We sell welding equipment to car-body suppliers through dealers, and they keep asking for a robot that arrives complete. I'd like you to design one: a floor-standing six-axis spot welding robot with its own servo-driven X-type gun. Plan on 400 a year. It has to carry 166 kg at the flange, gun included, plus 45 kg of the customer's kit on the upper arm. The wrist centre should get at least 2.3 m out from the turning axis, the base must turn half a turn both ways, and the three big axes should do 100 degrees a second. The gun presses with 4.5 kN, opens at least 120 mm at the caps, reaches 250 mm in from a panel's edge and welds with 10 kA for a tenth of the time.

The cells exist already. Their steel floor plates are 30 mm thick, with eight M20 threads at ±295 by ±195 and ±195 by ±295 mm from the middle. Robots stand side by side, so stay under 800 mm wide at the floor. Keep it under 1,300 kg with the gun, because of the dealers' hoists. The tool flange is ISO 9409-1-125-6-M10. There's three-phase 200 V, with 7 kW on average for the drives, and 10 litres of cooling water a minute at 4 bar. Spatter and drips are normal, so IP54. The gun's cables and hoses will wear out, and a dealer's fitter must be able to change them on site with the gun left on.

Works cost should stay under 45,000 euros, gun included. We're a casting and machining shop. Two limits: nothing longer than a metre can stand upright in our mill, and we can't heat treat aluminium.

The designer's answer:

**What the loads come to**

The payload weighs 166 × 9.81 = 1,628 N. With the lower arm 80 degrees forward and the upper arm stretched, the flange is 2.59 m ahead of the shoulder, so the payload alone puts 4.2 kN m on it. The elbow with its drives, about 157 kg, and the customer's 45 kg add 202 × 9.81 × 1.06 = 2.1 kN m. Forearm, wrist and lower arm come on top.

The links follow from the reach. The shoulder stands 310 mm ahead of the turning axis, the lower arm is 1,075 mm, and the wrist centre lies 1,250 mm ahead of the elbow and 220 above it. At 80 degrees forward that gives 310 + 1,059 + 1,269 = 2,638 mm.

**Holding the shoulder up**

A 7.9 kW motor through a ratio of 201 gives 43 × 201 × 0.85 = 7.3 kN m continuously. That isn't enough alone. A counterweight giving 8.5 kN m at 0.7 m behind the shoulder would weigh about 1,250 kg, nearly the whole mass limit.

I use a nitrogen gas spring between turret and lower arm. With the arm fully forward it acts 152 mm from the shoulder axis, so its 56 kN give at most 8.5 kN m. It stands inside the lower arm, whose mouth is open at the foot. The push passes through the mouth's two lips, which run into the hub on a 60 mm radius. I estimate 142 MPa there, still to be tested.

**A wrist with a way through it**

The gun needs a weld cable, two hoses and three thinner lines. Outside the arm they would catch on the car body. With all wrist motors behind the elbow, drive shafts would fill the middle of the forearm, just where these lines want to run.

So the J5 motor lies across the forearm and drives through two idlers in a one-sided arm. The J6 motor sits beside the wrist. These two 8 kg motors cost J3 about 180 N m, 4 % of its rating. In return J4 and J6 have hollow reducers with tubes of 54 mm bore, and the 50 mm bundle runs through both.

**Motors and reducers, axis by axis**

All reducers are bought cycloidal units whose own bearings carry the next link. At 85 % efficiency:

- J1: 30 N m × 160.9 = 4.1 kN m. Its axis is vertical, so this only accelerates.
- J2: 7.3 kN m. Beside the balancer I estimate up to 3.7 with both arms stretched forward and 6.1 with the arm far back. A gun's centre 0.3 m out makes that 6.6. A motor of 37 N m would give only 6.3, so I take one of 43, with a servo drive for 49 A.
- J3: 4.7 kN m, against an estimated 4.2.
- J4 and J5: 980 and 1,010 N m. Before the wrist's own weight, the payload's centre may lie about 0.6 m from either axis.
- J6: limited to 540 N m, so the centre may lie 0.33 m off the flange's axis.

J4 also takes tilt: 1,628 N × 1.30 m = 2.1 kN m from a payload at the flange, and about 3.0 with forearm and wrist. I buy the long case with heavy bearings, rated 4.9 kN m. J1 and J3 share one motor type, and J4 to J6 another, which helps cost and dealers' stock.

**Castings for a low mill**

Base, turret, lower arm, elbow and wrist are sand castings in ductile iron. At 400 a year patterns pay back, while weldments would need fixtures, stress relief and much more labour. Most machined faces get 3 mm of stock. The lower arm's joint bores are parallel, so it is machined lying on its side.

The forearm is aluminium A356, because J2 and J3 have to lift it. It is 1.1 m long and can't stand in the mill. Its J4 face is therefore a plain flat, cut as the piece lies, with two dowels to locate it. One enters a round hole in the reducer's output and the other a slot, so their spacing may vary. An outside foundry casts and heat treats the forearm before we mill it, since we can't heat treat aluminium.

Gears are 16MnCr5, hobbed, case-hardened and ground in their bores or pilots. Sheet covers and boxes are 3 mm mild steel, cut by laser and folded where needed.

**Half a turn both ways**

A fixed lug and a fixed stop would meet before 180 degrees on one side or the other. I put a buffered peg on the base and a swinging pawl on the turret. The peg pushes the pawl 30 degrees over to either flank of its yoke, and J1 stops 2 degrees beyond half a turn. The pawl is mild steel, so that it bends first in a crash and is replaced.

**Pushing the gun's tail**

The caps lie 429 mm below the jaw's pivot. A geared motor at the pivot would need 4.5 kN × 0.429 m = 1.9 kN m, twice the J5 drive. A ball screw pushing the jaw's tail at a lever of 224 mm needs only 8.6 kN. The actuator gives 5.4 kN continuously and 16 at peak, so full force may be held about 39 % of the time, from (5.4 / 8.6)².

The frame's side plates and the jaw's links and levers are cut by laser from aluminium 6061-T6 plate, which needs no dies or patterns. The levers' edges are milled, as each weld pulls them with 50 MPa. Laminate bushes insulate the jaw at its two pins. The fixed holder has laminate plates and bushes. The electrode arms are copper, 45 mm across with a 12 mm bore. The moving one sees 4.5 kN × 177 mm = 0.8 kN m at its clamp, or 90 MPa, so soft copper won't do.

Current reaches the jaw through nine copper ropes, 450 mm² in all. Water parts at the transformer: 6 l/min cool it and 4 the caps. A flow switch stops welding if the caps' share falls below 3.

**Lines that twist**

The lines for J3 and everything beyond it climb from the base through J1 and up the lower arm in a sleeve. The gun's bundle starts at a coupling on the elbow, loops over it, and passes J4 and J6. Nothing grips its last 2.1 m, so one full turn twists it by 360 / 2.1 = 170 degrees a metre. Both axes together make 340, and the lines are bought for 360.

The bundle ends in four plugs and two push-in hoses, which pass the wrist one after another. Its clamp at the gun is split.

**Building and servicing**

The base gets the turret with its J1 reducer, and is then anchored. The lower arm follows with its J2 reducer, then the balancer, fitted empty and charged later. Elbow, forearm and wrist come next. The forearm's screws go in through a side hatch. The gun comes last. The reducers have grease ports, and paired holes take zeroing pins.

**Check against the brief**

- Payload: 166 kg not yet shown, 45 kg not yet met; both then to be tested. The elbow's top pad is taken by the hose plate, so threads for the 45 kg must still be added. With the payload's centre at the flange, the estimated holding torques are within the ratings. J2 bears most when the arm is far back, 6.1 kN m with the payload's centre at the flange. A gun hangs out from the flange, and a centre 0.3 m further out adds up to 0.5 kN m. That makes 6.6 of J2's 7.3 kN m, with about 10 % to spare. Before release its reducer must be confirmed for the 6.6 kN m too. The same gun brings J3 to 4.2 + 0.49 = 4.69 of its 4.72 kN m. J4 and J5, whose axes meet 0.265 m behind the flange, get 1,628 × 0.565 = 920 of their 980 and 1,010 N m before the wrist's own weight. So these three aren't shown to hold such a gun. They must be worked out again with the real parts weighed, and any motor that falls short replaced by a stronger one.
- Reach: met, 2,638 mm against 2,300.
- Half a turn both ways: met, ±180 degrees.
- 100 degrees a second: geared for 115 to 125. J2's motor needs 3,850 rpm for that and 3,350 for 100, while 7.9 kW at 43 N m is only about 1,750. So it isn't shown: the maker must confirm the big motors' torque at speed on 200 V, or stronger motors with lower ratios must be fitted, as lower ratios alone would leave J2 and J3 too little holding torque. Then to be tested.
- Force 4.5 kN: met within the duty above, with 8.6 of the actuator's 16 kN.
- Opening: met, 2 × 430 × sin 10° = 149 mm against 120.
- Reach past an edge: met, about 290 mm to the first water hose, against 250.
- 10 kA at 10 %: heating to be tested.
- Mass: met. I budget 1,028 kg, but the pieces add up to about 1,130, of 1,300 allowed.
- Width at the floor: met, 680 mm, under the 800.
- Floor threads: met, by eight 22 mm holes at ±295 by ±195 and ±195 by ±295 mm.
- Tool flange: met in threads, pilot, dowel and rim. The rim is turned to the standard's 160 mm, as one of 180 would stand out 10 mm too far all round. The grease outlet and the zeroing hole lie in it.
- 7 kW average: to be tested. The motors total 27.9 kW, so the duty cycle decides.
- Water: I estimate a need of 3.6 of the 4 bar; to be tested.
- IP54: gaskets, O-rings and sealant are provided; to be tested.
- Changing the bundle with the gun on: to be tested. The largest plug is 38 mm across, and the narrowest way is 52, which the J6 motor's lines share.
- Cost: not costed. Before release, quotes and our own hours must be added up against the 45,000 euros. Sand castings, shared motors, bought reducers and laser-cut gun plates serve it.
- Mill and heat treatment: met. Forearm and lower arm, the only castings over a metre, are milled lying, and the foundry heat treats the forearm.

Weak spots remain. With the gun fitted, J5 is free at every J6 angle only to 123 of its 135 degrees downward. The controller must bar poses beyond that, and those where gun and turret meet. A full-speed crash on J1 costs a pawl.

design.py (build123d, millimetres) builds the pieces and their assembly, and ends with product, the parts list, where each made piece names the folder of its shop programs. Part 1 of 6:

FILE: design.py
"""Six-axis spot welding robot of the 166 kg class, with a hollow wrist, a gas balancer and a servo X-gun."""

import functools
import math
from bisect import bisect
from collections import namedtuple
from itertools import accumulate

from build123d import *


# ---------------------------------------------------------------- axes
SHOULDER_OUT, SHOULDER_UP, LOWER_ARM, ELBOW_UP, FOREARM, WRIST_OUT = 310, 670, 1075, 220, 1250, 265
POSE = {"J1": 0, "J2": -15, "J3": 37, "J4": 0, "J5": 51, "J6": 68}  # from the lower arm upright and the forearm level
TRAVEL = {"J1": (-180, 180), "J2": (-60, 80), "J3": (-150, 75), "J4": (-360, 360), "J5": (-135, 135), "J6": (-360, 360)}
OVERRUN = 2  # the stops of J1 to J3 lie so many degrees beyond the controller's limits
SPEED = {"J1": 125, "J2": 115, "J3": 121, "J4": 180, "J5": 173, "J6": 260}

FLOOR_PLATE = 30  # the robot is screwed to the cell's steel floor plate, which is no part of it
BASE = Pos(0, 0, FLOOR_PLATE)
TURRET = BASE * Rot(0, 0, POSE["J1"])
ARM = TURRET * Pos(0, -SHOULDER_OUT, SHOULDER_UP) * Rot(POSE["J2"], 0, 0)
ELBOW = ARM * Pos(0, 0, LOWER_ARM) * Rot(POSE["J3"], 0, 0)
FORE = ELBOW * Pos(0, 0, ELBOW_UP) * Rot(0, POSE["J4"], 0)
WRIST = FORE * Pos(0, -FOREARM, 0) * Rot(POSE["J5"], 0, 0)
GUN = WRIST * Pos(0, -WRIST_OUT, 0) * Rot(0, POSE["J6"], 0)

STOCK, DRAFT, LEAD_IN = 3, 1.5, 0.5  # machining stock and draft of the castings; chamfer of spigots and seats
SHEET, SEAL = 3, 2
PITCH = {3: 0.5, 4: 0.7, 5: 0.8, 6: 1, 8: 1.25, 10: 1.5, 12: 1.75, 16: 2, 20: 2.5}
TAP_DRILL = {3: 2.5, 4: 3.3, 5: 4.2, 6: 5, 8: 6.8, 10: 8.5, 12: 10.2, 16: 14}
CLEAR = {3: 3.4, 4: 4.5, 5: 5.5, 6: 6.6, 8: 9, 10: 11, 12: 13.5, 16: 17.5, 20: 22}
HEAD = {3: 5.5, 4: 7, 5: 8.5, 6: 10, 8: 13, 10: 16, 12: 18, 16: 24, 20: 30}
KEY = {3: 2.5, 4: 3, 5: 4, 6: 5, 8: 6, 10: 8, 12: 10, 16: 14, 20: 17}
CLINCH = {4: (5.4, 7.9), 5: (6.4, 8.7)}  # shank and body of a clinch nut
CUT = Mode.SUBTRACT
WAYS = {"+X": (1, 0, 0), "-X": (-1, 0, 0), "+Y": (0, 1, 0), "-Y": (0, -1, 0), "+Z": (0, 0, 1), "-Z": (0, 0, -1)}


# ---------------------------------------------------------------- planes and patterns
def on(way, x=0, y=0, z=0):
    """The plane through a point that looks along an axis."""
    return Plane((x, y, z), x_dir=(0, 1, 0) if "X" in way else (1, 0, 0), z_dir=WAYS[way])


def moved(plane, x=0, y=0, z=0, turn=0, flip=False):
    """A plane shifted in its own axes, then turned about its normal, then turned over."""
    place = plane.location * Pos(x, y, z) * Rot(0, 0, turn)
    return Plane(place * Rot(180, 0, 0) if flip else place)


def polar(r, degrees):
    return r * math.cos(math.radians(degrees)), r * math.sin(math.radians(degrees))


def ring(d, count, first=None):
    return [polar(d / 2, (180 / count if first is None else first) + k * 360 / count) for k in range(count)]


def grid(w, h, x=0, y=0):
    return [(x + i * w / 2, y + j * h / 2) for i, j in ((1, 1), (-1, 1), (-1, -1), (1, -1))]


def rect(x0, x1, y0, y1, r=0):
    return [(x0, y0, r), (x1, y0, r), (x1, y1, r), (x0, y1, r)]


XY = Plane.XY


# ---------------------------------------------------------------- sketches and features
def outline(corners, plane=XY):
    """A face through corners (u, v) or (u, v, radius)."""
    edges, ends = [], []
    for before, here, after in zip([corners[-1], *corners], corners, [*corners[1:], corners[0]]):
        a, p, b = (Vector(*q[:2]) for q in (before, here, after))
        r = here[2] if len(here) > 2 else 0
        if r:
            u, v = (a - p).normalized(), (b - p).normalized()
            half = math.acos(u.dot(v)) / 2
            ends.append((p + u * (r / math.tan(half)), p + v * (r / math.tan(half))))
            edges.append(Edge.make_three_point_arc(ends[-1][0], p + (u + v).normalized() * (r / math.sin(half) - r), ends[-1][1]))
        else:
            ends.append((p, p))
    edges += [Edge.make_line(a[1], b[0]) for a, b in zip(ends, [*ends[1:], ends[0]]) if (a[1] - b[0]).length > 1e-6]
    return plane * Face(Wire(edges))


def prism(plane, corners, z0, z1, draft=0, mode=Mode.ADD):
    """An outline extruded from z0 to z1; with draft it narrows toward z1."""
    extrude(outline(corners, plane.offset(z0)), abs(z1 - z0), dir=plane.z_dir * math.copysign(1, z1 - z0), mode=mode) if not draft else \
        loft([outline(corners, plane.offset(z0)), outline(inset(corners, abs(z1 - z0) * math.tan(math.radians(draft))), plane.offset(z1))], ruled=True, mode=mode)


def inset(corners, by):
    """The outline that lies a step inside another."""
    sense = math.copysign(1, sum(a[0] * b[1] - b[0] * a[1] for a, b in zip(corners, [*corners[1:], corners[0]])))
    out = []
    for before, here, after in zip([corners[-1], *corners], corners, [*corners[1:], corners[0]]):
        a, p, b = (Vector(*q[:2]) for q in (before, here, after))
        u, v = (p - a).normalized(), (b - p).normalized()
        n = (Vector(-u.Y, u.X) + Vector(-v.Y, v.X)) * (sense / (1 + u.dot(v)))
        r = here[2] if len(here) > 2 else 0
        out.append((p.X + n.X * by, p.Y + n.Y * by, r and r - by * sense * math.copysign(1, u.cross(v).Z)))
    return out


def spun(plane, profile, mode=Mode.ADD):
    """A profile of (diameter, z) or (diameter, z, radius), revolved about the plane's normal."""
    side = Plane(plane.origin, x_dir=plane.x_dir, z_dir=-plane.y_dir)
    revolve(outline([(p[0] / 2, *p[1:]) for p in profile], side), Axis(plane.origin, plane.z_dir), mode=mode)


def rod(plane, d, z0, z1, mode=Mode.ADD, d1=None):
    spun(plane, [(0, z0), (d, z0), (d1 or d, z1), (0, z1)], mode)


def stepped(steps, inside=False, z=0, edge=LEAD_IN):
    """The profile of steps (diameter, length), with a chamfer on each outer corner."""
    way, out = -1 if inside else 1, []
    for k, (d, length) in enumerate(steps):
        for end, other, at in ((1, k - 1, z), (-1, k + 1, z + length)):
            rise = math.inf if other in (-1, len(steps)) else way * (d - steps[other][0]) / 2
            out += [(d - 2 * way * edge, at), (d, at + end * edge)][::end] if d and rise > edge else [(d, at)]
        z += length
    return out


Turned = namedtuple("Turned", "outside inside", defaults=[None])


def turned(sizes, plane=XY, z=0, mode=Mode.ADD):
    length = sum(step[1] for step in sizes.outside)
    spun(plane, stepped(sizes.outside, z=z) + stepped(sizes.inside or [(0, length)], True, z)[::-1], mode)


# A set of holes. plane: the face that they enter; thread: the pitch, if tapped; sink: (diameter, depth) of a counterbore, cut from so far above the plane
Holes = namedtuple("Holes", "plane spots d depth thread through sink reamed above", defaults=[0, False, None, False, 0])


def tapped(plane, spots, size, depth, through=False, **more):
    return Holes(plane, spots, size, depth, more.pop("thread", None) or PITCH[size], through, **more)


def cleared(plane, spots, size, depth, **more):
    return Holes(plane, spots, CLEAR[size], depth, 0, True, **more)


def clinched(plane, spots, size):
    """Holes in the sheet for clinch nuts, which sit at their far end."""
    return Holes(plane, spots, CLINCH[size][0], SHEET, through=True)


def core_size(holes):
    return TAP_DRILL[holes.d] if PITCH.get(holes.d) == holes.thread else holes.d - holes.thread


def drill(*sets):
    for h in sets:
        top = h.above + 0.01
        profile = [(h.sink[0], top), (h.sink[0], -h.sink[1]), (h.d, -h.sink[1])] if h.sink else [(h.d, top)]
        profile.append((h.d, -h.depth))
        if h.thread and not h.through:
            profile += [(core_size(h), -h.depth), (core_size(h), -h.depth - 2 * h.thread)]
        with BuildPart(mode=Mode.PRIVATE) as hole:
            spun(XY, [(0, top), *profile, (0, profile[-1][1])])
        add([h.plane.location * Pos(*spot) * hole.part for spot in h.spots], mode=CUT)


def seats(holes, lift=0):
    """Where the screw heads of a set of holes bear."""
    return [holes.plane.location * Pos(*spot, lift - (holes.sink[1] if holes.sink else 0)) for spot in holes.spots]


def threads(*sets):
    return [{"male": False, "d": h.d, "pitch": h.thread, "from": list(h.plane.from_local_coords((*s, 0))), "to": list(h.plane.from_local_coords((*s, -h.depth)))}
            for h in sets if h.thread for s in h.spots]


# Machined faces of a casting. A bore's steps are (diameter, level) or, with a lead-in, (diameter, level, chamfer); both kinds clear so far above their plane
Bore = namedtuple("Bore", "plane steps above", defaults=[STOCK + 1])
Flat = namedtuple("Flat", "plane corners above", defaults=[STOCK + 1])


def machine(*cuts):
    for cut in cuts:
        if isinstance(cut, Flat):
            prism(cut.plane, cut.corners, 0, cut.above, mode=CUT)
            continue
        profile, top = [(0, cut.above)], cut.above
        for d, level, *lead in cut.steps:
            mouth = min(top, 0)
            profile += [(d + 2 * lead[0], top)] * (top > 0) + [(d + 2 * lead[0], mouth), (d, mouth - lead[0])] if lead else [(d, top)]
            profile.append((d, level))
            top = level
        spun(cut.plane, [*profile, (0, top)], CUT)


def tooth_outline(module, teeth, thinner=0.12, tip=1, root=1.25, plane=XY):
    """Involute teeth of 20 degrees, the first on +x."""
    pitch_r, edges = module * teeth / 2, []
    base_r, tip_r, root_r = pitch_r * math.cos(math.radians(20)), pitch_r + tip * module, pitch_r - root * module
    involute = lambda r: math.degrees(math.tan(a := math.acos(min(base_r / r, 1))) - a)
    half = lambda r: 90 / teeth - math.degrees(thinner / 2 / pitch_r) + involute(pitch_r) - involute(r)
    radii = [root_r, (root_r + tip_r) / 2, tip_r] if base_r < root_r else [base_r, (base_r + tip_r) / 2, tip_r]
    for k in range(teeth):
        at = k * 360 / teeth
        for side in (-1, 1):
            edges.append(Edge.make_three_point_arc(*(polar(r, at + side * half(r)) for r in radii)))
            if base_r >= root_r:
                edges.append(Edge.make_line(polar(root_r, at + side * half(base_r)), polar(base_r, at + side * half(base_r))))
        edges.append(Edge.make_three_point_arc(*(polar(tip_r, at + s * half(tip_r)) for s in (-1, 0, 1))))
        edges.append(Edge.make_three_point_arc(*(polar(root_r, at + a) for a in (half(root_r), 180 / teeth, 360 / teeth - half(root_r)))))
    return Face(Wire(edges)).moved(plane.location)


# ---------------------------------------------------------------- sculpted bodies
def section(x, y0, y1, z0, z1, n, mid, slope):
    """The outline across X at x: y0 to y1 wide at height mid, z0 to z1 high. n: 2 an ellipse, 6 nearly square. Both halves lean in by slope."""
    y, half, edges = (y0 + y1) / 2, (y1 - y0) / 2, []
    for high, power in zip((z1 - mid, z0 - mid), n):
        lean = min(slope * abs(high), 0.6 * half)
        turns = [k * math.pi / 400 for k in range(401)]
        rise = [abs(math.sin(t)) ** (2 / power) if 0 < k < 400 else 0 for k, t in enumerate(turns)]
        fine = [Vector(x, y + (half - lean * r) * math.copysign(abs(math.cos(t)) ** (2 / power), math.cos(t)), mid + high * r) for t, r in zip(turns, rise)]
        run = [0, *accumulate((b - a).length for a, b in zip(fine, fine[1:]))]
        spots = [(bisect(run, s := run[-1] * k / 12) - 1, s) for k in range(1, 12)]
        points = [fine[0], *(fine[i] + (fine[i + 1] - fine[i]) * ((s - run[i]) / (run[i + 1] - run[i])) for i, s in spots), fine[-1]]
        ways = [Vector(0, -lean, way * high).normalized() * (run[-1] / 12) for way in (1, -1)]
        edges.append(Edge.make_spline(points, ways, parameters=list(range(13)), scale=False))
    return Wire(edges)


def rounded(s, depth, how):
    """Rows that close an end over depth: a "dome", or a barrel about "y" or "z"."""
    x, y0, y1, z0, z1, n, mid = s
    y, out = (y0 + y1) / 2, []
    for f in (0.12, 0.2, 0.3, 0.4, 0.5, 0.6, 0.7, 0.8, 0.87, 0.93, 0.97, 0.99, 1):
        fy, fz = {"dome": (f, f), "y": (1, f), "z": (f, 1 - (1 - f) ** 4 * 1.3)}[how]
        out.append((x + depth * (1 - math.sqrt(1 - f * f)), y + (y0 - y) * fy, y + (y1 - y) * fy, mid + (z0 - mid) * fz, mid + (z1 - mid) * fz, n, mid))
    return out


def even(rows):
    """Rows at even steps, on curves that pass through the given ones and never overshoot them."""
    flat = [(*r[:5], *(r[5] if isinstance(r[5], tuple) else (r[5], r[5])), r[6]) for r in rows]
    steps = [math.hypot(b[0] - a[0], max(abs(v - u) for u, v in zip(a[1:5], b[1:5]))) for a, b in zip(flat, flat[1:])]
    rates = [[(v - u) / h for u, v in zip(a, b)] for a, b, h in zip(flat, flat[1:], steps)]
    slopes = [rates[0], *([2 * p * q / (p + q) if p * q > 0 else 0 for p, q in zip(a, b)] for a, b in zip(rates, rates[1:])), rates[-1]]
    out, count = [], min(max(round(sum(steps) / 15), 20), 40)
    for i in range(count):
        s, k = i * sum(steps) / (count - 1), 0
        while k < len(steps) - 1 and s > steps[k]:
            s, k = s - steps[k], k + 1
        t, h = s / steps[k], steps[k]
        r = [(1 + 2 * t) * (1 - t) ** 2 * a + t * (1 - t) ** 2 * h * p + t * t * (3 - 2 * t) * b + t * t * (t - 1) * h * q for a, b, p, q in zip(flat[k], flat[k + 1], slopes[k], slopes[k + 1])]
        out.append((*r[:5], (r[5], r[6]), r[7]))
    return out


def sculpted(rows, at, mid=0, start=None, end=None, draft=DRAFT):
    """A smooth solid along the plane's x through rows (x, y0, y1, z0, z1, n), parted at z = mid. start, end: (depth, how) closes that end."""
    rows = [(*r, mid) for r in rows]
    if start:
        rows = rounded(rows[0], *start) + rows[1:]
    if end:
        rows = rows[:-1] + rounded(rows[-1], -end[0], end[1])[::-1]
    rows = even(rows)
    near = [(rows[max(k - 1, 0)], rows[min(k + 1, len(rows) - 1)]) for k in range(len(rows))]
    steep = [min(math.hypot(1, max(abs(b[1] - a[1]), abs(b[2] - a[2])) / (b[0] - a[0])), 4) for a, b in near]
    return Solid.make_loft([at * section(*r, math.tan(math.radians(draft)) * s) for r, s in zip(rows, steep)])


def cast(skin, *cores):
    """The casting as it leaves the sand: its skin less its cores."""
    add(skin)
    for core in cores:
        add(core, mode=CUT)


# ---------------------------------------------------------------- motors and reducers: sizes and places
# A motor's flange face is z = 0 and its shaft points to +z. rated: the torque that it holds without end, N m
Motor = namedtuple("Motor", "side flange body brake_d brake encoder_d length pilot circle screw shaft shaft_length key end_screw rated peak")
MAIN = Motor(180, 18, 150, 160, 190, 112, 250, 114.3, 200, 12, 35, 65, (10, 8, 28), 12, 30, 90)
LONG = MAIN._replace(body=197, brake=237, length=297, rated=43)  # J2's has a longer stack
SMALL = Motor(100, 12, 130, 94, 165, 84, 205, 95, 115, 8, 19, 45, (6, 6, 14), 6, 8.5, 25)
GASKET, PILOT_OUT, PILOT_RING = 1, 3.5, (90, 2)
SQUEEZED = 0.8  # of an O-ring's cord
SMALL_SEAT = (SMALL.pilot, -PILOT_OUT - SQUEEZED * PILOT_RING[1], 0.5)  # a wrist motor's pilot presses its O-ring on the floor

# A reducer's mounting face is z = 0 and its output looks to +z. case, output: (circle, count, screw); way: (radius, angle) of the grease way through its carrier;
# grams: case, one bearing, seal, output, input
Reducer = namedtuple("Reducer", "flange_d body_d back flange nose front out_d case output bore input_d ratio way grams")
R1 = Reducer(440, 370, 20, 55, 122, 130, 290, (405, 16, 12), (250, 16, 16), 112, 172, 35.6, None, (25000, 3500, 500, 40000, 7500))
R2 = Reducer(325, 270, 69, 30, 45, 60, 210, (299, 16, 12), (160, 12, 16), 0, 90, 201, (56, 180), (15900, 1900, 250, 32600, 1700))
R3 = Reducer(295, 245, 65, 30, 45, 55, 190, (272, 16, 10), (150, 12, 16), 0, 90, 185, (56, 180), (13000, 1500, 200, 26000, 1700))
R4 = Reducer(250, 200, 59, 18, 34, 40, 156, (228, 12, 10), (116, 12, 10), 62, 88, 37.5, (68, 90), (6700, 900, 110, 12800, 1450))
R5 = Reducer(189, 152, 24, 12, 21, 38, 118, (173, 12, 8), (94, 12, 10), 0, 44, 41, (32, 180), (2100, 250, 30, 5300, 380))
R6 = Reducer(196, 168, 38, 14, 22, 32, 120, (182, 16, 6), (100, 12, 8), 62, 88, 36.6, (51, 120), (3600, 550, 50, 4600, 850))
# J4 has the long case with the heavy main bearings: forearm, wrist and the rated load tilt it with 3000 N m. J6 has wide discs, for the wrist's 490 N m
J4_TILT, J6_TORQUES = (4900, 9800), (540, 1350)  # N m: in work and in an emergency stop; rated and at peak
SLIP, TIGHT = 0.06, 0.02  # clearance of a pilot in its bore; interference of a bearing's turning ring
DOWEL_SLIP = 0.02  # a pair of dowels is tight in one piece; the piece that is set on them is reamed or bored so much over

MAIN_MODULE, MAIN_TEETH, J1_TEETH = 2.5, 25, 113
MODULE, PINION_TEETH, J6_PINION_TEETH, CENTRE_TEETH, IDLER_TEETH, WHEEL_TEETH = 2, 20, 30, 72, 51, 68
J1_APART = MAIN_MODULE * (MAIN_TEETH + J1_TEETH) / 2
J4_APART, J6_APART = (MODULE * (teeth + CENTRE_TEETH) / 2 for teeth in (PINION_TEETH, J6_PINION_TEETH))
IDLERS_AT = [MODULE * (WHEEL_TEETH + k * IDLER_TEETH) / 2 for k in (1, 3)]
J5_APART = IDLERS_AT[1] + MODULE * (IDLER_TEETH + PINION_TEETH) / 2

# Each axis has a plane on the link that carries the reducer's case; its x points to the motor
J1 = moved(on("+Z", z=300), turn=105, flip=True)
J2 = on("+X", -5, -SHOULDER_OUT, SHOULDER_UP)
J3 = on("+X", 95)
J4 = moved(on("-Y", 0, -218, ELBOW_UP), turn=120)
J5 = moved(on("+X", -111, -FOREARM), turn=-14)
J6 = on("-Y", 0, -216)
J1_PAD, J2_PAD, J3_PAD = moved(J1, J1_APART, z=-110, flip=True), moved(J2, z=-99, flip=True), moved(J3, z=-95, flip=True)  # the motors' seats, looking at the motors
J4_PAD, J5_PAD, J6_PAD = moved(J4, J4_APART, z=-R4.back - 58, flip=True), moved(J5, J5_APART, z=1), moved(J6, J6_APART, z=-86, flip=True)
J5_MOTOR_TURN = 149  # a flat of the motor faces the wrist when this is folded down


def pattern(sizes):
    return ring(*sizes[:2])


def motor_taps(plane, m, turn=0):
    return tapped(plane, ring(m.circle, 4, 45 + turn), m.screw, m.screw + 7)


def case_taps(plane, r):
    return tapped(plane, pattern(r.case), r.case[2], max(2 * r.case[2], 13))


def grease_port(plane, spot, depth):
    """Each reducer has two: new grease goes in on the motor's side, and pushes the old through the discs and out on the other."""
    return tapped(plane, [spot], 10, depth, True, thread=1, sink=(16, 0), above=8)


def zero_hole(way, x=0, y=0, z=0):
    """Each axis has a pair, one in either link. At the axis's zero they lie side by side, and take the two pins of the zeroing gauge."""
    return Holes(on(way, x, y, z), [(0, 0)], 6, 8, reamed=True, above=2)


def outward(r, degrees, z=0):
    """The plane that looks away from the z axis at that radius and angle."""
    return Plane((*polar(r, degrees), z), x_dir=(0, 0, 1), z_dir=(*polar(1, degrees), 0))


# J2 and J3 each have a peg in the lower arm, whose urethane buffer runs between two lugs of the next link
PEG_D, PEG_IN, PEG_OUT, PEG_BOSS, BUFFER_D, BUFFER_LENGTH = 36, 44, 38, 64, 50, 30
BUFFER_BORE = PEG_D - 1  # a buffer is stretched onto its peg
J2_PEG, J3_PEG = (226, 121.5), (200, 245)  # radius, and angle from +y toward +z


def stop_lug(peg_r, angle, side, hub_r):
    """A lug that the buffer meets with its centre at that angle; it lies toward greater angles if side is 1."""
    out, across = Vector(*polar(1, angle)), Vector(*polar(side, angle + 90))
    corners = ((hub_r - 16, 0, 0), (peg_r + 16, 0, 4), (peg_r + 16, 22, 10), (hub_r - 42, 70, 0))
    return [(*tuple(out * r + across * (BUFFER_D / 2 + back))[:2], round_) for r, back, round_ in corners]


# ---------------------------------------------------------------- base
FOOT_HALF, FOOT_THICK, ANCHOR_FAR, ANCHOR_NEAR = 340, 34, 295, 195
BASE_TOP, DECK_TOP, DECK_UNDER, OUTPUT_LEVEL = 296, 175, 124, J1.origin.Z - R1.front
CABLE_WAY, CLAMP_THICK = 104, 16
NOSE_HALF, NOSE_FRONT, NOSE_TOP, TAIL_HALF, TAIL_BACK = 142, -395, 175, 125, 350
FOOT_PLAN = [(sx * a, sy * b, 40) for sx, sy, far in ((1, -1, 0), (1, 1, 1), (-1, 1, 0), (-1, -1, 1)) for a, b in ((ANCHOR_NEAR - 10, FOOT_HALF), (FOOT_HALF, ANCHOR_NEAR - 10))[::-1 if far else 1]]
STOP_FACE = Plane((0, -268, 252), x_dir=(1, 0, 0), z_dir=(0, *polar(1, 180 - DRAFT)))
BOX_FACE = on("+Y", 0, TAIL_BACK, 102)
TAIL_WINDOW = rect(-80, 80, -45, 45, 20)
WEEPS_AT, WEEP_HALF, WEEP_HIGH = (-50, 50), 25, 12  # two notches under the tail let 40 litres a minute out of the foot before it fills to the window
STRIP_HALF, STRIP_OUT = 110, 4  # along the foot of the nose
SCALLOP_D, SCALLOP_HIGH, SCALLOPS = 44, 26, [(x, y) for x, y in ring(538, 24) if y > 0 or abs(x) > 50]  # round the rim, but for the stop's pad
BASE_CUTS = [Flat(on("-Z"), rect(-360, 360, -370, 420)), Bore(on("+Z", z=DECK_TOP), [(310, 0), (R1.out_d, OUTPUT_LEVEL - DECK_TOP, 0.8)])]
ANCHORS = cleared(on("+Z", z=FOOT_THICK), grid(2 * ANCHOR_FAR, 2 * ANCHOR_NEAR) + grid(2 * ANCHOR_NEAR, 2 * ANCHOR_FAR), 20, FOOT_THICK, sink=(38, 2))
ANCHOR_WASHER = (21, 37, 3)
ANCHOR_LENGTH = FLOOR_PLATE + FOOT_THICK - ANCHORS.sink[1] + ANCHOR_WASHER[2]
LOCATING_HOLES = Holes(ANCHORS.plane, grid(ANCHOR_FAR + ANCHOR_NEAR, ANCHOR_FAR + ANCHOR_NEAR)[2:], 20, FOOT_THICK, through=True, reamed=True)
RIM_VENT = Holes(outward(256, 8, 206), [(0, 0)], 8, 22, through=True, above=2)
J1_OUTPUT_HOLES = cleared(moved(J1, z=J1.origin.Z - DECK_UNDER), pattern(R1.output), 16, OUTPUT_LEVEL - DECK_UNDER, sink=(28, 2))
STOP_TAPS, STOP_SEAT = tapped(STOP_FACE, grid(50, 34), 12, 34, True), Holes(STOP_FACE, [(0, 0)], 25, 34, through=True, reamed=True)
BOX_TAPS = tapped(BOX_FACE, grid(206, 110), 8, 16)
EARTH_TAP = tapped(BOX_FACE, [(-103, 0)], 8, 16)
NOSE_TAPS = tapped(on("+Z", z=NOSE_TOP), grid(216, 84, 0, -330), 12, 20, True)
DRAINS = Holes(on("+Z", z=DECK_TOP - 3), ring(400, 4), 9, 37, through=True)
# The water comes in through the tail's side, into the drained foot; a bulkhead grommet keeps it out of the connector box
INLET_THREAD, J1_OUTLET = 20, (-67.5, 46)  # the outlet's angle and level on the J1 reducer
INLET_TAPS = tapped(Plane((-TAIL_HALF - 2.2, 296, 104), x_dir=(0, 1, 0), z_dir=(-math.cos(math.radians(DRAFT)), 0, math.sin(math.radians(DRAFT)))), [(0, -22), (0, 22)], INLET_THREAD, 22, True, thread=1.5)
OUTLET_ACCESS = Holes(Plane(J1.location * outward(254, *J1_OUTLET).location), [(0, 0)], 22, 20, through=True)
BASE_HOLES = [ANCHORS, J1_OUTPUT_HOLES, LOCATING_HOLES, RIM_VENT, STOP_TAPS, STOP_SEAT, BOX_TAPS, EARTH_TAP, NOSE_TAPS, INLET_TAPS, OUTLET_ACCESS, zero_hole("-X", -250.8, 0, 282), DRAINS]


@functools.cache
def base_skin():
    with BuildPart() as p:
        prism(XY, FOOT_PLAN, -STOCK, FOOT_THICK, DRAFT)
        spun(XY, [(0, 20), (640, 20), (636, FOOT_THICK - 1), (548, 48, 55), (514, 170, 400), (500, BASE_TOP, 6), (476, BASE_TOP, 4), (469, DECK_TOP - 3, 10),
                  (312, DECK_TOP - 3), (304, DECK_TOP + STOCK), (0, DECK_TOP + STOCK)])
        with BuildPart() as housings:
            prism(XY, rect(-NOSE_HALF - 5, NOSE_HALF + 5, NOSE_FRONT - 5, -190, 16), -STOCK, NOSE_TOP, DRAFT)
            prism(XY, rect(-TAIL_HALF - 5, TAIL_HALF + 5, 200, TAIL_BACK + 30, 16), -STOCK, NOSE_TOP, DRAFT)
            fillet(housings.edges().group_by(Axis.Z)[-1], 6)
            rod(XY, 480, -10, 200, CUT)
        prism(STOP_FACE, [(-50, -90), (50, -90), (46, 28, 8), (-46, 28, 8)], 0, -27)
        prism(XY, rect(-STRIP_HALF, STRIP_HALF, NOSE_FRONT - 5 - STRIP_OUT, NOSE_FRONT + 5, 3), -STOCK, FOOT_THICK, DRAFT)
        for spot in SCALLOPS:
            spun(on("+Z", *spot, BASE_TOP), [(0, -SCALLOP_HIGH), (SCALLOP_D, -SCALLOP_HIGH, 14), (SCALLOP_D + 2, 4), (0, 4)], CUT)
    return p.part


@functools.cache
def base_cores():
    with BuildPart() as room:
        spun(XY, [(0, -60), (610, -60), (600, 8, 12), (516, 30, 60), (488, DECK_TOP - 25, 16), (316, DECK_UNDER, 40), (CABLE_WAY, DECK_UNDER), (CABLE_WAY, DECK_TOP + 10), (98, DECK_TOP + 50), (0, DECK_TOP + 50)])
        prism(XY, rect(-NOSE_HALF + 14, NOSE_HALF - 14, NOSE_FRONT + 14, -180, 14), -60, NOSE_TOP - 20, 1)
        prism(XY, rect(-TAIL_HALF + 14, TAIL_HALF - 14, 180, TAIL_BACK - 24, 12), -60, NOSE_TOP - 20, 1)
        prism(BOX_FACE, TAIL_WINDOW, -70, 5)
        for x in WEEPS_AT:
            prism(on("-Y", x, TAIL_BACK), rect(-WEEP_HALF, WEEP_HALF, -20, WEEP_HIGH, 4), -5, 30)
        prism(XY, rect(-150, 150, TAIL_BACK, TAIL_BACK + 70), -60, NOSE_TOP + 20)
    return [room.part]


@functools.cache
def make_base():
    with BuildPart() as p:
        cast(base_skin(), *base_cores())
        machine(*BASE_CUTS)
        drill(*BASE_HOLES)
    return p.part


# ---------------------------------------------------------------- turret
TURRET_SPLIT, TURRET_DECK, DOME_TOP, DRUM_R, DRUM_FACE = 345, 356, J1_PAD.origin.Z, 178, 38
PEDESTAL_SIDE, PEDESTAL_FRONT, PEDESTAL_TOP = -222, -502, 535
BALANCER_X, EYE_AT, TRUNNION_AT, LUG_R, EYE_HALF, BALANCER_PIN = 178, (-394, 436), (15, 180), 52, 28, 50
TRUNNION_BEARING, TRUNNION_SEAL, EYE_BEARING = (40, 80, 23), (50, 80, 8), (BALANCER_PIN, 80, 40)  # 22208 and NNF 5010
BEARING_HALF = 53  # from the balancer's axis to each trunnion bearing
TRUNNION_HALF = BEARING_HALF + TRUNNION_BEARING[2] + TRUNNION_SEAL[2]
LUG_FACE = on("+X", BALANCER_X + 64, *EYE_AT)
CLEVIS_HALF, CLEVIS_FLOOR, CLEVIS_BLEND = EYE_HALF + 3, 372, 8  # under the eye a thick floor, blended into both lugs, ties the outer lug to the inner one
YZ = on("+X")
CHIN_KNEE, CHIN_ANGLE, DECK_FRONT = 470, 40, -416  # under the knee the pedestal's front leans back to the deck
SIDE_FACE, SIDE_WINDOW = on("-X", PEDESTAL_SIDE, -SHOULDER_OUT - 30, 432), [(-126, -52, 14), (122, -52, 20), (122, 52, 20), (-42, 52, 20)]
CHIN = Plane((0, PEDESTAL_FRONT, CHIN_KNEE), x_dir=(1, 0, 0), z_dir=(0, *polar(1, 180 + CHIN_ANGLE)))
CHIN_FACE = moved(CHIN, 5, -52)
YOKE_FACE, YOKE_HALF, YOKE_UNDER, YOKE_TOP = Plane((0, 300, 372), x_dir=(-1, 0, 0), z_dir=(0, 1, 0)), 105, -60, 32  # for the J1 stop
YOKE_SPOTS, PAWL_PIN = [(side * x, y) for x, y in ((58, 14), (88, -30)) for side in (-1, 1)], (25, 65)
GEAR_CEILING, J1_TRUMPET_FLANGE = 377, (160, 8)  # the cored ceiling lies 6 above the J1 centre gear
CLAMP_FACE = moved(on("+Z", 258, 112, TURRET_DECK), turn=-105)
TURRET_PLAN = [(PEDESTAL_SIDE - 20, PEDESTAL_FRONT, 20), (130, PEDESTAL_FRONT, 50), (252, -462, 30), (256, -110), (0, -60), (PEDESTAL_SIDE - 20, -110)]
EAR_PLAN = [(0, -160), (244, -120, 20), (282, 60, 170), (350, 110, 22), (322, 168, 22), (250, 185, 60), (70, 305, 40), (-180, 240, 30), (-120, 0)]
TURRET_CUTS = [Bore(J1, [(470, 0), (R1.body_d, -R1.back - 3, 0.8)]),
               Bore(moved(J1, z=-75), [(190, 0), (165 - TIGHT / 2, -18, 0.6), (150, -20), (130, -32, 0.6), (116, -39)]),
               Flat(J1_PAD, rect(-110, 110, -110, 110)),
               Bore(J1_PAD, [(MAIN.pilot, -6, 0.6)], 0),
               Bore(moved(J2, z=DRUM_FACE + 5), [(2 * DRUM_R + 14, 0), (R2.flange_d + 3, -DRUM_FACE - 5), (R2.body_d, -DRUM_FACE - 5 - R2.back - 3, 0.8)]),
               Bore(J2_PAD, [(322, 0), (LONG.pilot, -6, 0.6)]),
               Bore(LUG_FACE, [(80, 0), (BALANCER_PIN, -136, 0.6)], 8),
               Flat(YOKE_FACE, rect(-YOKE_HALF - 5, YOKE_HALF + 5, YOKE_UNDER - 4, YOKE_TOP + 4), 8),
               Bore(on("+Z", z=DOME_TOP), [(J1_TRUMPET_FLANGE[0] + 10, 0)])]
J2_CASE_HOLES = cleared(J2_PAD, pattern(R2.case), 12, 99, sink=(20, 20))  # sunk until the top pair too has a whole seat under the drum's slanted side
PIN_TAPS = tapped(LUG_FACE, ring(62, 3), 5, 12)
SIDE_TAPS = tapped(SIDE_FACE, [(-140, -68), (0, -68), (140, -68), (140, 68), (-46, 68), (-98, 8)], 6, 13)
CHIN_TAPS, CHIN_HOLE = tapped(CHIN_FACE, [(-28, 0), (28, 0)], 5, 10), Holes(CHIN_FACE, [(0, 0)], 24, 34, through=True)  # the pedestal's core is flushed out here
YOKE_TAPS, PAWL_PIN_SEAT = tapped(YOKE_FACE, YOKE_SPOTS, 16, 28), Holes(YOKE_FACE, [(0, 0)], PAWL_PIN[0], 20, reamed=True)
J1_TRUMPET_TAPS = tapped(on("+Z", z=DOME_TOP), ring(147, 3, 45), 5, 10)
CLAMP_TAPS = tapped(CLAMP_FACE, [(-42, 0), (42, 0)], 8, 20)
TURRET_PORTS = [grease_port(on("+Z", z=DOME_TOP), (118, -30), DOME_TOP - GEAR_CEILING), grease_port(J2_PAD, (0, 118), 28)]
LIFT_HOLES = Holes(on("+Z", z=TURRET_DECK), [(318, 132)], 16, TURRET_DECK - 312, through=True)
EAR_TAPS = [tapped(Plane(spot, z_dir=(*polar(1, angle), 0)), [(0, 0)], 10, 12, above=3) for spot, angle in (((272, 11, 328), -18), ((345, 114, 331), -8))]  # for the shipping brackets
TURRET_ZEROS = [zero_hole("-X", -251, 0, 325), zero_hole("+Y", 22, DRUM_R - SHOULDER_OUT, SHOULDER_UP)]
STOP_BOSS_TOP = SHOULDER_UP + polar(J2_PEG[0], J2_PEG[1] + TRAVEL["J2"][1] + OVERRUN)[1] - BUFFER_D / 2  # the J2 buffer lands on it
BOSS_HOLE = Holes(on("-Y", 16, PEDESTAL_FRONT - 24, 532), [(0, 0)], 10, 14, above=3)
TURRET_HOLES = [case_taps(J1, R1), motor_taps(J1_PAD, MAIN), motor_taps(J2_PAD, LONG), J2_CASE_HOLES, PIN_TAPS, SIDE_TAPS, CHIN_TAPS, CHIN_HOLE, YOKE_TAPS, PAWL_PIN_SEAT, J1_TRUMPET_TAPS,
                CLAMP_TAPS, *TURRET_PORTS, LIFT_HOLES, *EAR_TAPS, BOSS_HOLE, *TURRET_ZEROS]


@functools.cache
def turret_skin():
    split, y, z = on("+Z", z=TURRET_SPLIT), -SHOULDER_OUT, SHOULDER_UP
    with BuildPart() as p:
        spun(XY, [(0, 297), (466, 297), (470, 303), (500, 306, 4), (504, TURRET_SPLIT), (502, TURRET_DECK, 5), (386, TURRET_DECK + 1, 12), (372, DOME_TOP - 2, 14), (330, DOME_TOP), (0, DOME_TOP)])
        for plan, under in ((TURRET_PLAN, 338), (EAR_PLAN, 312)):
            prism(split, plan, 0, under - TURRET_SPLIT, 4)
            prism(split, plan, 0, TURRET_DECK - TURRET_SPLIT, 4)
        prism(moved(J1_PAD, z=TURRET_SPLIT - DOME_TOP), rect(-96, 96, -96, 96, 22), 0, DOME_TOP + STOCK - TURRET_SPLIT, DRAFT)
        # pedestal, and the drum that rises from it
        with BuildPart() as pedestal:
            prism(split, rect(PEDESTAL_SIDE - 20, DRUM_FACE + 12, PEDESTAL_FRONT, -112, 20), 0, PEDESTAL_TOP - TURRET_SPLIT, DRAFT)
            fillet(pedestal.edges().group_by(Axis.Z)[-1], 10)
        prism(YZ, [(y - DRUM_R - 4, PEDESTAL_TOP - 20), (y + DRUM_R + 4, PEDESTAL_TOP - 20), (y + DRUM_R - 5, z + DRUM_R, DRUM_R - 1), (y - DRUM_R + 5, z + DRUM_R, DRUM_R - 1)], PEDESTAL_SIDE, DRUM_FACE + 12)
        # J2's two stops, and the pad of J1's
        prism(YZ, [(PEDESTAL_FRONT + 30, 476), (PEDESTAL_FRONT + 30, STOP_BOSS_TOP), (PEDESTAL_FRONT - 24, STOP_BOSS_TOP, 4), (PEDESTAL_FRONT - 24, 516, 12), (PEDESTAL_FRONT + 8, 476)], -6, DRUM_FACE - 2)
        prism(on("+X", 0, y, z), stop_lug(J2_PEG[0], J2_PEG[1] + TRAVEL["J2"][0] - OVERRUN, -1, DRUM_R + 8), -6, 26)
        for high in (YOKE_UNDER, YOKE_TOP):
            prism(split, rect(-YOKE_HALF, YOKE_HALF, 244, YOKE_FACE.origin.Y + STOCK, 6), 0, YOKE_FACE.origin.Z + high - TURRET_SPLIT, DRAFT)
        # the balancer's clevis
        prism(YZ, [(PEDESTAL_FRONT + 8, 350), (-150, 350), (-260, 440, 150), (EYE_AT[0] + 10, 486, 70), (PEDESTAL_FRONT + 22, 480, 75)], 20, BALANCER_X - EYE_HALF + 6)
        prism(YZ, [(EYE_AT[0] - LUG_R - 4, 350), (-120, 350), (-300, 385, 160), (EYE_AT[0] + 38, EYE_AT[1] + LUG_R, LUG_R), (EYE_AT[0] - LUG_R + 2, EYE_AT[1] + LUG_R, LUG_R)], BALANCER_X - CLEVIS_HALF, LUG_FACE.origin.X + 12)
    return p.part


@functools.cache
def turret_cores():
    y, z, front = -SHOULDER_OUT, SHOULDER_UP, on("-Y")
    with BuildPart() as swivel:  # the J1 gear room
        spun(XY, [(0, 240), (356, 240), (364, 296), (364, 320, 3), (304, 320, 3), (302, GEAR_CEILING, 5), (186, GEAR_CEILING), (182, 372), (158, 372), (158, 390), (110, 390),
                  (110, DOME_TOP + 8), (104, DOME_TOP + 45), (0, DOME_TOP + 45)])
        spun(J1_PAD, [(0, 40), (102, 40), (108, 6), (108, -9), (104, -9), (104, -34), (146, -34, 10), (146, -74, 10), (70, -74), (70, -93), (0, -93)])
    with BuildPart() as shoulder:  # the slanted side of the drum, the motor's recess, the reducer's room and the hollow of the pedestal
        prism(front, [(PEDESTAL_SIDE - 60, 320), (PEDESTAL_SIDE, 320), (PEDESTAL_SIDE, PEDESTAL_TOP + 6), (-208, PEDESTAL_TOP + 20), (-178, 670, 500), (-108, 812, 300), (-60, z + DRUM_R + 6), (-60, z + DRUM_R + 20), (PEDESTAL_SIDE - 60, z + DRUM_R + 20)], 96, 520)
        spun(J2, [(0, -240), (326, -240), (326, -102, 3), (108, -102), (108, -69), (264, -69), (264, 3), (322, 3), (322, DRUM_FACE + 20), (0, DRUM_FACE + 20)])
        prism(front, [(DRUM_FACE + STOCK, 484), (DRUM_FACE + 70, 484), (DRUM_FACE + 70, z + DRUM_R + 20), (DRUM_FACE + STOCK, z + DRUM_R + 20)], 96, 520)
        with BuildPart() as relief:  # the lower arm passes here when it leans forward
            prism(YZ, rect(PEDESTAL_FRONT - 10, y, 560, z - 20), 26, DRUM_FACE + 20)
            rod(J2, 2 * DRUM_R + 2, 20, 80, CUT)
        with BuildPart() as hollow:
            prism(YZ, [(PEDESTAL_FRONT + 24, CHIN_KNEE + 4, 20), (-380, TURRET_DECK, 14), (-132, TURRET_DECK, 14), (-132, 560, 14), (PEDESTAL_FRONT + 24, 560, 14)], PEDESTAL_SIDE + 20, DRUM_FACE - 18)
            prism(YZ, [(-378, TURRET_DECK, 10), (-215, TURRET_DECK, 4), (-275, 425, 60), (EYE_AT[0], 464, 50), (PEDESTAL_FRONT + 42, 456, 12)], 0, BALANCER_X - 72)
            rod(J2, 2 * DRUM_R + 2, -240, 60, CUT)
            rod(XY, 380, 340, DOME_TOP, CUT)
            prism(SIDE_FACE, SIDE_WINDOW, -30, 10)
    with BuildPart() as clevis:
        prism(front, rect(BALANCER_X - CLEVIS_HALF, BALANCER_X + CLEVIS_HALF, CLEVIS_FLOOR, 510, CLEVIS_BLEND), 100, 520)
        prism(YZ, rect(-520, -100, 358, 510), LUG_FACE.origin.X + STOCK, LUG_FACE.origin.X + 50)
    with BuildPart() as chin:
        lean = lambda z: (PEDESTAL_FRONT + (CHIN_KNEE - z) * math.tan(math.radians(CHIN_ANGLE)), z)
        prism(YZ, [(lean(520)[0], 312), (DECK_FRONT, 312), (DECK_FRONT, TURRET_DECK - 2), (*lean(TURRET_DECK - 2), 3), lean(520)], PEDESTAL_SIDE - 60, 300)
    return [swivel.part, shoulder.part, clevis.part, chin.part]


@functools.cache
def make_turret():
    with BuildPart() as p:
        cast(turret_skin(), *turret_cores())
        machine(*TURRET_CUTS)
        drill(*TURRET_HOLES)
    return p.part


# ---------------------------------------------------------------- lower arm
ARM_SPLIT, HUB_R, HUB_FACE, HUB_BACK, TOP_R, TOP_FACE, WEB_BACK = 215, 180, 42, 91, 165, 142, 180
ALONG_ARM = Plane((0, 0, 0), x_dir=(0, 0, 1), z_dir=(1, 0, 0))  # rows: height, rear, front, inner side, outer side, fullness
ARM_ROWS = [(-60, -165, 140, 60, 282, 4), (80, -176, 170, 46, 286, 4.4), (200, -160, 176, 30, 286, 4.4), (300, -138, 140, 42, 282, 3.8), (410, -122, 120, 64, 277, 3.5), (550, -110, 104, 94, 274, 3.3),
            (700, -104, 94, 132, 277, 3.2), (830, -110, 92, 158, 288, 3.2), (940, -140, 124, 156, 296, 3.4), (LOWER_ARM + 168, -168, 168, 150, 272, 4)]
ARM_ROOM = [(-90, -146, 122, 80, 262, (2.6, 4)), (80, -144, 144, 70, 270, (3, 4.4)), (200, -142, 148, 60, 270, (3.4, 4.4)), (300, -122, 123, 60, 266, 3.8), (410, -107, 105, 80, 262, 3.5), (550, -96, 90, 109, 260, 3.3),
            (700, -90, 80, 147, 263, 3.2), (830, -94, 77, 173, 273, 3.2), (915, -108, 92, 174, 276, 3.2)]
MOUTH = [(-260, 196), (-140, 178, 120), (-70, 95, 300), (118, -24, 20), (260, -24), (260, -260), (-260, -260)]
# The balancer's push and the arm's side loads pass through the mouth's two lips, which are thick and run into the hub on a wide radius; below them the hub's rim is bare
MOUTH_BLEND, HUB_RIM = 60, [(-220, 40), (-100, 40), (40, -90), (220, -90), (220, -220), (-220, -220)]
# The balancer's two pins are screwed to machined faces. The inner one lies so deep that it can be drawn back beside the turret's drum
OUTER_PIN_FACE, INNER_PIN_FACE, PIN_ROOM = on("+X", 284, *TRUNNION_AT), on("-X", 79, *TRUNNION_AT), TRUNNION_HALF + 3
PIN_FLANGE, PIN_CIRCLE = (86, 8), 68
WINDOW_FACE, WINDOW = on("+X", 274, 38, 765), rect(-24, 24, -62, 62, 23)
J2_HUB, J3_HUB = on("-X", HUB_FACE), on("-X", TOP_FACE, 0, LOWER_ARM)
J2_OUT, J3_OUT = J2.origin.X + R2.front, J3.origin.X + R3.front
HOLDER_FACES = [on("+X", 286, 100, 270), on("+X", 280, 70, 630)]
PEG_FACES = [on("-X", HUB_FACE, *polar(*J2_PEG)), moved(J3_HUB, polar(*J3_PEG)[0], -polar(*J3_PEG)[1])]
ARM_CUTS = [Bore(J2_HUB, [(2 * HUB_R + 6, 0), (R2.out_d, HUB_FACE - J2_OUT, 0.8)], 14), Bore(J3_HUB, [(2 * TOP_R + 6, 0), (R3.out_d, TOP_FACE - J3_OUT, 0.8)]),
            *(Bore(face, [(PIN_FLANGE[0] + 2, 0), (TRUNNION_SEAL[0], -deep, 0.6)], above) for face, deep, above in ((OUTER_PIN_FACE, 23, 14), (INNER_PIN_FACE, 16, 52))),
            Flat(WINDOW_FACE, rect(-33, 33, -84, 84, 32), 16), *(Bore(face, [(PEG_BOSS + 4, 0), (PEG_D, -PEG_IN, 0.6)], 14) for face in PEG_FACES)]
J3_OUTPUT_HOLES = cleared(on("+X", WEB_BACK, 0, LOWER_ARM), pattern(R3.output), 16, WEB_BACK - J3_OUT, sink=(28, 1))
J2_OUTPUT_TAPS = tapped(on("-X", J2_OUT), pattern(R2.output), 16, 27)
OUTER_PIN_TAPS = tapped(OUTER_PIN_FACE, ring(PIN_CIRCLE, 6), 8, 23, True)
INNER_PIN_TAPS = tapped(INNER_PIN_FACE, [polar(PIN_CIRCLE / 2, a) for a in (-35, -85, -135)], 8, 16, True)
WINDOW_TAPS = tapped(WINDOW_FACE, [(0, -73), (0, 73)], 5, 9)
HOLDER_TAPS = [tapped(face, [(0, 0)], 10, 20, sink=(38, 0), above=4) for face in HOLDER_FACES]
ARM_PORTS = [grease_port(on("+X", HUB_BACK), polar(*R2.way), HUB_BACK - J2_OUT), grease_port(J3_OUTPUT_HOLES.plane, polar(*R3.way), WEB_BACK - J3_OUT)]
ARM_EARTH_TAP = tapped(on("+X", 278, 88, 390), [(0, 0)], 8, 16, sink=(24, 0), above=4)  # under the sleeve, between its two holders, where nothing moves
ARM_ZEROS = [zero_hole("+Y", 56, HUB_R - 0.5), zero_hole("+Y", 156, TOP_R - 0.5, LOWER_ARM)]
ARM_HOLES = [J3_OUTPUT_HOLES, J2_OUTPUT_TAPS, OUTER_PIN_TAPS, INNER_PIN_TAPS, WINDOW_TAPS, *HOLDER_TAPS, *ARM_PORTS, ARM_EARTH_TAP, *ARM_ZEROS]


@functools.cache
def arm_skin():
    top = on("+X", 0, 0, LOWER_ARM)
    with BuildPart() as p:
        add(sculpted(ARM_ROWS, ALONG_ARM, ARM_SPLIT, end=(168, "z")))
        spun(YZ, [(0, HUB_FACE - STOCK), (2 * HUB_R - 2, HUB_FACE - STOCK), (2 * HUB_R + 6, ARM_SPLIT), (2 * HUB_R + 3, 246, 18), (0, 246)])
        rod(top, 2 * TOP_R - 2, TOP_FACE - STOCK, ARM_SPLIT - 6, d1=2 * TOP_R + 1)
        spun(top, [(0, WEB_BACK), (226, WEB_BACK, 14), (262, 262, 60), (300, 320), (0, 320)], CUT)
        for face in HOLDER_FACES:
            spun(face, [(0, -44), (50, -44), (36, 2), (0, 2)])
        rod(ARM_EARTH_TAP.plane, 32, -30, 2, d1=22)
        for face in PEG_FACES:
            spun(face, [(0, STOCK), (PEG_BOSS, STOCK), (PEG_BOSS + 4, face.origin.X - ARM_SPLIT), (PEG_D, face.origin.X - ARM_SPLIT - 24), (0, face.origin.X - ARM_SPLIT - 24)])
    return p.part

@functools.cache
def arm_cores():
    with BuildPart() as room:
        add(sculpted(ARM_ROOM, ALONG_ARM, ARM_SPLIT, end=(50, "dome"), draft=0))
        with BuildPart() as mouth:
            prism(YZ, MOUTH, HUB_BACK - 13, 330)
            fillet(mouth.edges().group_by(Axis.X)[0], MOUTH_BLEND)
        prism(YZ, HUB_RIM, HUB_BACK - 24, HUB_BACK)
        spun(YZ, [(0, 30), (2 * HUB_R + 8, 30), (2 * HUB_R + 8, HUB_BACK - 24), (2 * HUB_R - 2, HUB_BACK - 23), (2 * HUB_R - 24, HUB_BACK, 22), (0, HUB_BACK)], CUT)
        prism(YZ, [(-196, 10, 20), (196, 10), (196, 215), (-196, 215)], 30, HUB_BACK - 12, mode=CUT)
        rod(on("+X", 0, *TRUNNION_AT), 120, 50, BALANCER_X - PIN_ROOM - 0.1, CUT, 108)
        rod(on("+X", 0, *TRUNNION_AT), 104, BALANCER_X + PIN_ROOM, 310, CUT)
        for face in PEG_FACES:
            rod(face, PEG_BOSS - 4, -PEG_IN - 4.5, 0, CUT, PEG_BOSS)
        rod(ARM_EARTH_TAP.plane, 34, -32, 0, CUT)
        prism(WINDOW_FACE, inset(rect(-33, 33, -84, 84, 32), -6), -16, 20, mode=CUT)
        prism(WINDOW_FACE, WINDOW, -30, 50)
        for face in HOLDER_FACES:
            rod(face, 56, -46, 0, CUT)
    return [room.part]


@functools.cache
def make_lower_arm():
    with BuildPart() as p:
        cast(arm_skin(), *arm_cores())
        machine(*ARM_CUTS)
        drill(*ARM_HOLES)
    return p.part


# ---------------------------------------------------------------- elbow housing
ELBOW_FACE, ELBOW_SIDE, ELBOW_FRONT, BARREL_FRONT, BARREL_R, PAD_TOP = 138, -70, -190, -248, 134, 384
J4_BACK = J4_PAD.origin.Y
PLATE_FACE, TOP_PAD = on("-X", ELBOW_SIDE), Plane((30, -180, PAD_TOP), x_dir=(1, 0, 0), z_dir=(0, *polar(1, 90 + DRAFT)))
JUNCTION_FACE = on("+Y", 6, 170, 150)
SLEEVE_PAD_DRAFT = 1.2  # the pad for the sleeve's bracket stays under the J3 face, on which the casting lies in the mill; its y points forward
SLEEVE_PAD = Plane((ELBOW_FACE - 0.5, -100, 260), x_dir=(0, 0, 1), z_dir=(*polar(1, -SLEEVE_PAD_DRAFT), 0))
ELBOW_CUTS = [Bore(moved(J3, z=ELBOW_FACE - 95), [(2 * TOP_R + 6, 0), (R3.flange_d + 3, 95 - ELBOW_FACE), (R3.body_d, 95 - ELBOW_FACE - R3.back - 3, 0.8)]),
              Bore(J3_PAD, [(246, 0), (MAIN.pilot, -6, 0.6)]),
              Bore(moved(J4, z=30), [(2 * BARREL_R + 6, 0), (R4.flange_d + 2, -30), (R4.body_d, -30 - R4.back - 2, 0.8), (158, -R4.back - 63), (75, -R4.back - 71, 0.5), (64, -R4.back - 92)]),
              Bore(J4_PAD, [(142, 0), SMALL_SEAT, (50, -59)])]
PAD_TAPS = tapped(TOP_PAD, grid(44, 60), 8, 12)
PLATE_TAPS = tapped(PLATE_FACE, [(-172, -58), (-172, 90), (-84, 106)], 6, 12)
JUNCTION_TAPS = tapped(JUNCTION_FACE, grid(70, 70, -JUNCTION_FACE.origin.X, 75), 8, 16)
SLEEVE_PAD_TAPS = tapped(SLEEVE_PAD, [(-40, 68), (-4, 68)], 10, 18)
ELBOW_PORTS = [grease_port(J3_PAD, (0, 105), 28), grease_port(moved(J4, z=-R4.back - 61, flip=True), (-10, 62), 29)]
ELBOW_DRAINS = Holes(on("-X", 44), [(-167, 62), (-168, -33), (-150, 88)], 8, 34, through=True)
ELBOW_HOLES = [case_taps(J3, R3), case_taps(J4, R4), ELBOW_DRAINS, motor_taps(J3_PAD, MAIN), motor_taps(J4_PAD, SMALL), PAD_TAPS, PLATE_TAPS, JUNCTION_TAPS, SLEEVE_PAD_TAPS, *ELBOW_PORTS,
               zero_hole("+Y", 122, TOP_R), zero_hole("-X", -BARREL_R - 0.8, -205, ELBOW_UP)]


@functools.cache
def elbow_skin():
    front, barrel = on("-Y"), on("-Y", z=ELBOW_UP)
    with BuildPart() as p:
        spun(YZ, [(0, ELBOW_SIDE - 10), (290, ELBOW_SIDE - 10), (280, 20, 100), (274, 62, 10), (2 * TOP_R, 84, 12), (2 * TOP_R, ELBOW_FACE + 10), (0, ELBOW_FACE + 10)])
        rod(barrel, 2 * BARREL_R + 9, 0, STOCK - BARREL_FRONT, d1=2 * BARREL_R)
        with BuildPart() as chin:
            prism(front, [(ELBOW_SIDE - 14, -116, 14), (62, -116, 24), (74, 40, 200), (112, 160, 14), (ELBOW_SIDE - 14, 160, 14)], 0, -ELBOW_FRONT, DRAFT)
            fillet(chin.edges().group_by(Axis.Y)[0], 8)
        prism(moved(J4_PAD, z=10, flip=True), rect(-60, 58, -58, 58, 20), 0, R4.back + 60, 6.5)
        prism(TOP_PAD, rect(-36, 36, -46, 70, 10), 0, -70, -DRAFT)
        prism(on("-Y", *SLEEVE_PAD.origin), rect(-30, 0, -60, 16, 4), 0, 92, SLEEVE_PAD_DRAFT)
        for spot in JUNCTION_TAPS.spots:
            rod(moved(JUNCTION_FACE, *spot), 24, 0, -110, d1=34)
        for side, end in zip((1, -1), TRAVEL["J3"]):
            prism(YZ, stop_lug(J3_PEG[0], J3_PEG[1] - end + side * OVERRUN, side, TOP_R + 8), 98, ELBOW_FACE - 2)
    return p.part


@functools.cache
def elbow_cores():
    with BuildPart() as hinge:  # the J3 reducer's room and the motor's recess
        spun(J3, [(0, -225), (250, -225), (250, -98, 3), (108, -98), (108, -65), (239, -65), (239, 3), (292, 3), (292, 46), (344, 46), (344, 100), (0, 100)])
        prism(YZ, rect(ELBOW_FRONT - 12, 160, -160, 118), ELBOW_SIDE - 60, ELBOW_SIDE)
        prism(YZ, [(ELBOW_FRONT + 16, -72, 6), (-158, -72, 6), (-158, -98, 10), (-112, -98, 4), (-146, -30, 60), (-146, 40, 60), (-128, 76, 4), (-158, 76, 6), (-158, 40, 6), (ELBOW_FRONT + 16, 40, 6)], ELBOW_SIDE - 10, 44)
        prism(YZ, [(ELBOW_FRONT + 14, 58, 6), (-130, 58, 6), (-102, 98, 40), (-58, 129, 3), (-128, 129, 10), (-150, 107, 10), (ELBOW_FRONT + 14, 107, 10)], ELBOW_SIDE + 20, 46)
    with BuildPart() as roll:  # the J4 gear room and the open back of the barrel
        spun(J4, [(0, 80), (240, 80), (246, 34), (246, 3), (194, 3), (194, 1 - R4.back), (152, 1 - R4.back), (152, -R4.back - 30), (58, -R4.back - 30), (58, -R4.back - 75), (0, -R4.back - 75)])
        with BuildPart() as back:
            prism(YZ, [(J4_BACK + STOCK, 400), (J4_BACK + STOCK, 290), (-10, 205), (50, 205), (50, 400)], -160, 160)
            rod(on("+Y", z=ELBOW_UP), 238, J4_BACK + STOCK, 50)
            rod(moved(J4_PAD, z=STOCK), 150, 0, 150)
            spun(YZ, [(0, -170), (292, -170), (292, 70), (2 * TOP_R + 2, 76), (2 * TOP_R + 2, 170), (0, 170)], CUT)
    return [hinge.part, roll.part]


@functools.cache
def make_elbow_housing():
    with BuildPart() as p:
        cast(elbow_skin(), *elbow_cores())
        machine(*ELBOW_CUTS)
        drill(*ELBOW_HOLES)
    return p.part


# ---------------------------------------------------------------- forearm and its side cover
# The forearm is too long to stand in the mill: its J4 face is flat, to be cut as it lies, and two dowels locate it in place of a pilot
J4_OUT, FORE_WEB, INNER_FACE, COVER_SEAT, GEAR_FLOOR = J4.origin.Y - R4.front, 28, -103, -148, -134
ALONG_FORE = Plane((0, 0, 0), x_dir=(0, -1, 0), z_dir=(0, 0, 1))  # rows: distance ahead of the elbow, right, left, bottom, top, fullness
FORE_ROWS = [(245, -133, 133, -133, 133, 2), (330, -130, 130, -130, 130, 2), (430, -122, 122, -122, 122, 2), (560, -104, 104, -104, 104, 2), (650, -91, 91, -91, 90, 2), (740, -104, 89, -96, 91, 2.2),
             (830, -138, 91, -120, 100, 2.7), (930, -170, 78, -143, 110, 3.6), (1050, -178, 56, -135, 112, 4), (1150, -176, 50, -121, 113, 4), (FOREARM + 114, -175, 50, -114, 114, 4)]
FORE_ROOM = [(FORE_WEB - J4_OUT, -118, 118, -118, 118, 2), (430, -111, 111, -111, 111, 2), (560, -93, 93, -93, 93, 2), (650, -80, 80, -80, 79, 2), (740, -92, 77, -84, 79, 2.2),
             (830, -120, 77, -104, 86, 2.6), (900, -118, 70, -108, 92, 3), (1080, -102, 60, -70, 94, 3)]
SCOOP = [(130, -785), (55, -850, 150), (-20, -950, 300), (INNER_FACE, -1050, 120), (INNER_FACE, -1400), (130, -1400)]
# A rib carries the lower wall on under the J5 motor's recess; its crest falls away where the wrist passes when it is folded down
MOTOR_RECESS, RIB_FACE, RIB_HIGH, RIB_FOOT, RIB_BEVEL = 148, on("+X", *J5_PAD.origin).offset(-8), 148, 24, 50
RIB, RIB_CREST = [(-190, -38), (0, -96, 90), (96, -52, 60), (96, 40), (-190, 40)], [(12, -100), (54, 0, 100), (130, 60), (130, -100)]
COVER_FACE = moved(J5, z=COVER_SEAT + 111, flip=True)  # x runs from the wrist's axis to the motor's
GEAR_ROOM = [(-76, -76, 75), (80, -76, 200), (262, -56, 60), (J5_APART + 32, -30, 28), (J5_APART + 32, 30, 28), (262, 56, 60), (80, 76, 200), (-76, 76, 75)]
COVER_PLAN = inset(GEAR_ROOM, -17)
COVER_SPOTS = [(-85, 0), (J5_APART + 41, 0)] + [(x, s * y) for x, y in ((-42, 74), (60, 85), (160, 76), (255, 65)) for s in (-1, 1)]
# A hand and a torque wrench reach the J4 screws and the grease outlet through the hatch
HATCH_FACE, HATCH_WINDOW, HATCH_LID = on("-X", -134, -378), rect(-62, 62, -50, 50, 24), rect(-80, 80, -68, 68, 30)
FORE_CUTS = [Flat(on("+Y", y=J4_OUT), rect(-140, 140, -140, 140)), Flat(on("-X", COVER_SEAT), rect(-1380, -820, -140, 160)), Flat(HATCH_FACE, rect(-100, 100, -90, 90)),
             Bore(on("+X", INNER_FACE, -FOREARM), [(R5.flange_d + 3, J5.origin.X - INNER_FACE), (R5.body_d, J5.origin.X - INNER_FACE - R5.back - 5, 0.6)], 1), Bore(J5_PAD, [(142, 0), SMALL_SEAT, (50, -28)])]
J4_OUTPUT_HOLES = cleared(on("+Y", y=J4_OUT), pattern(R4.output), 10, FORE_WEB)
FORE_DOWELS = Holes(on("+Y", y=J4_OUT), ring(136, 2, 0), 8, 10.5, reamed=True)
DOWEL_SLOT = 9  # in the J4 output, the first dowel has a round hole, and the second a slot that points at it
FORE_PORT = tapped(on("+Y", y=J4_OUT), [polar(R4.way[0], -R4.way[1])], 10, FORE_WEB, True, thread=1)
HATCH_TAPS = tapped(HATCH_FACE, [(-71, 0), (71, 0), *grid(84, 118)], 5, 10)
FORE_ZEROS = [zero_hole("-X", -132.3, -276), zero_hole("+Z", -116, -FOREARM, 112)]
IDLER_TAPS = tapped(moved(COVER_FACE, z=COVER_SEAT - GEAR_FLOOR), [(x, 0) for x in IDLERS_AT], 6, 19, sink=(26, 3))
COVER_TAPS = tapped(COVER_FACE, COVER_SPOTS, 6, 10)
BRACKET_FACE = on("+X", -76, -991, 40)
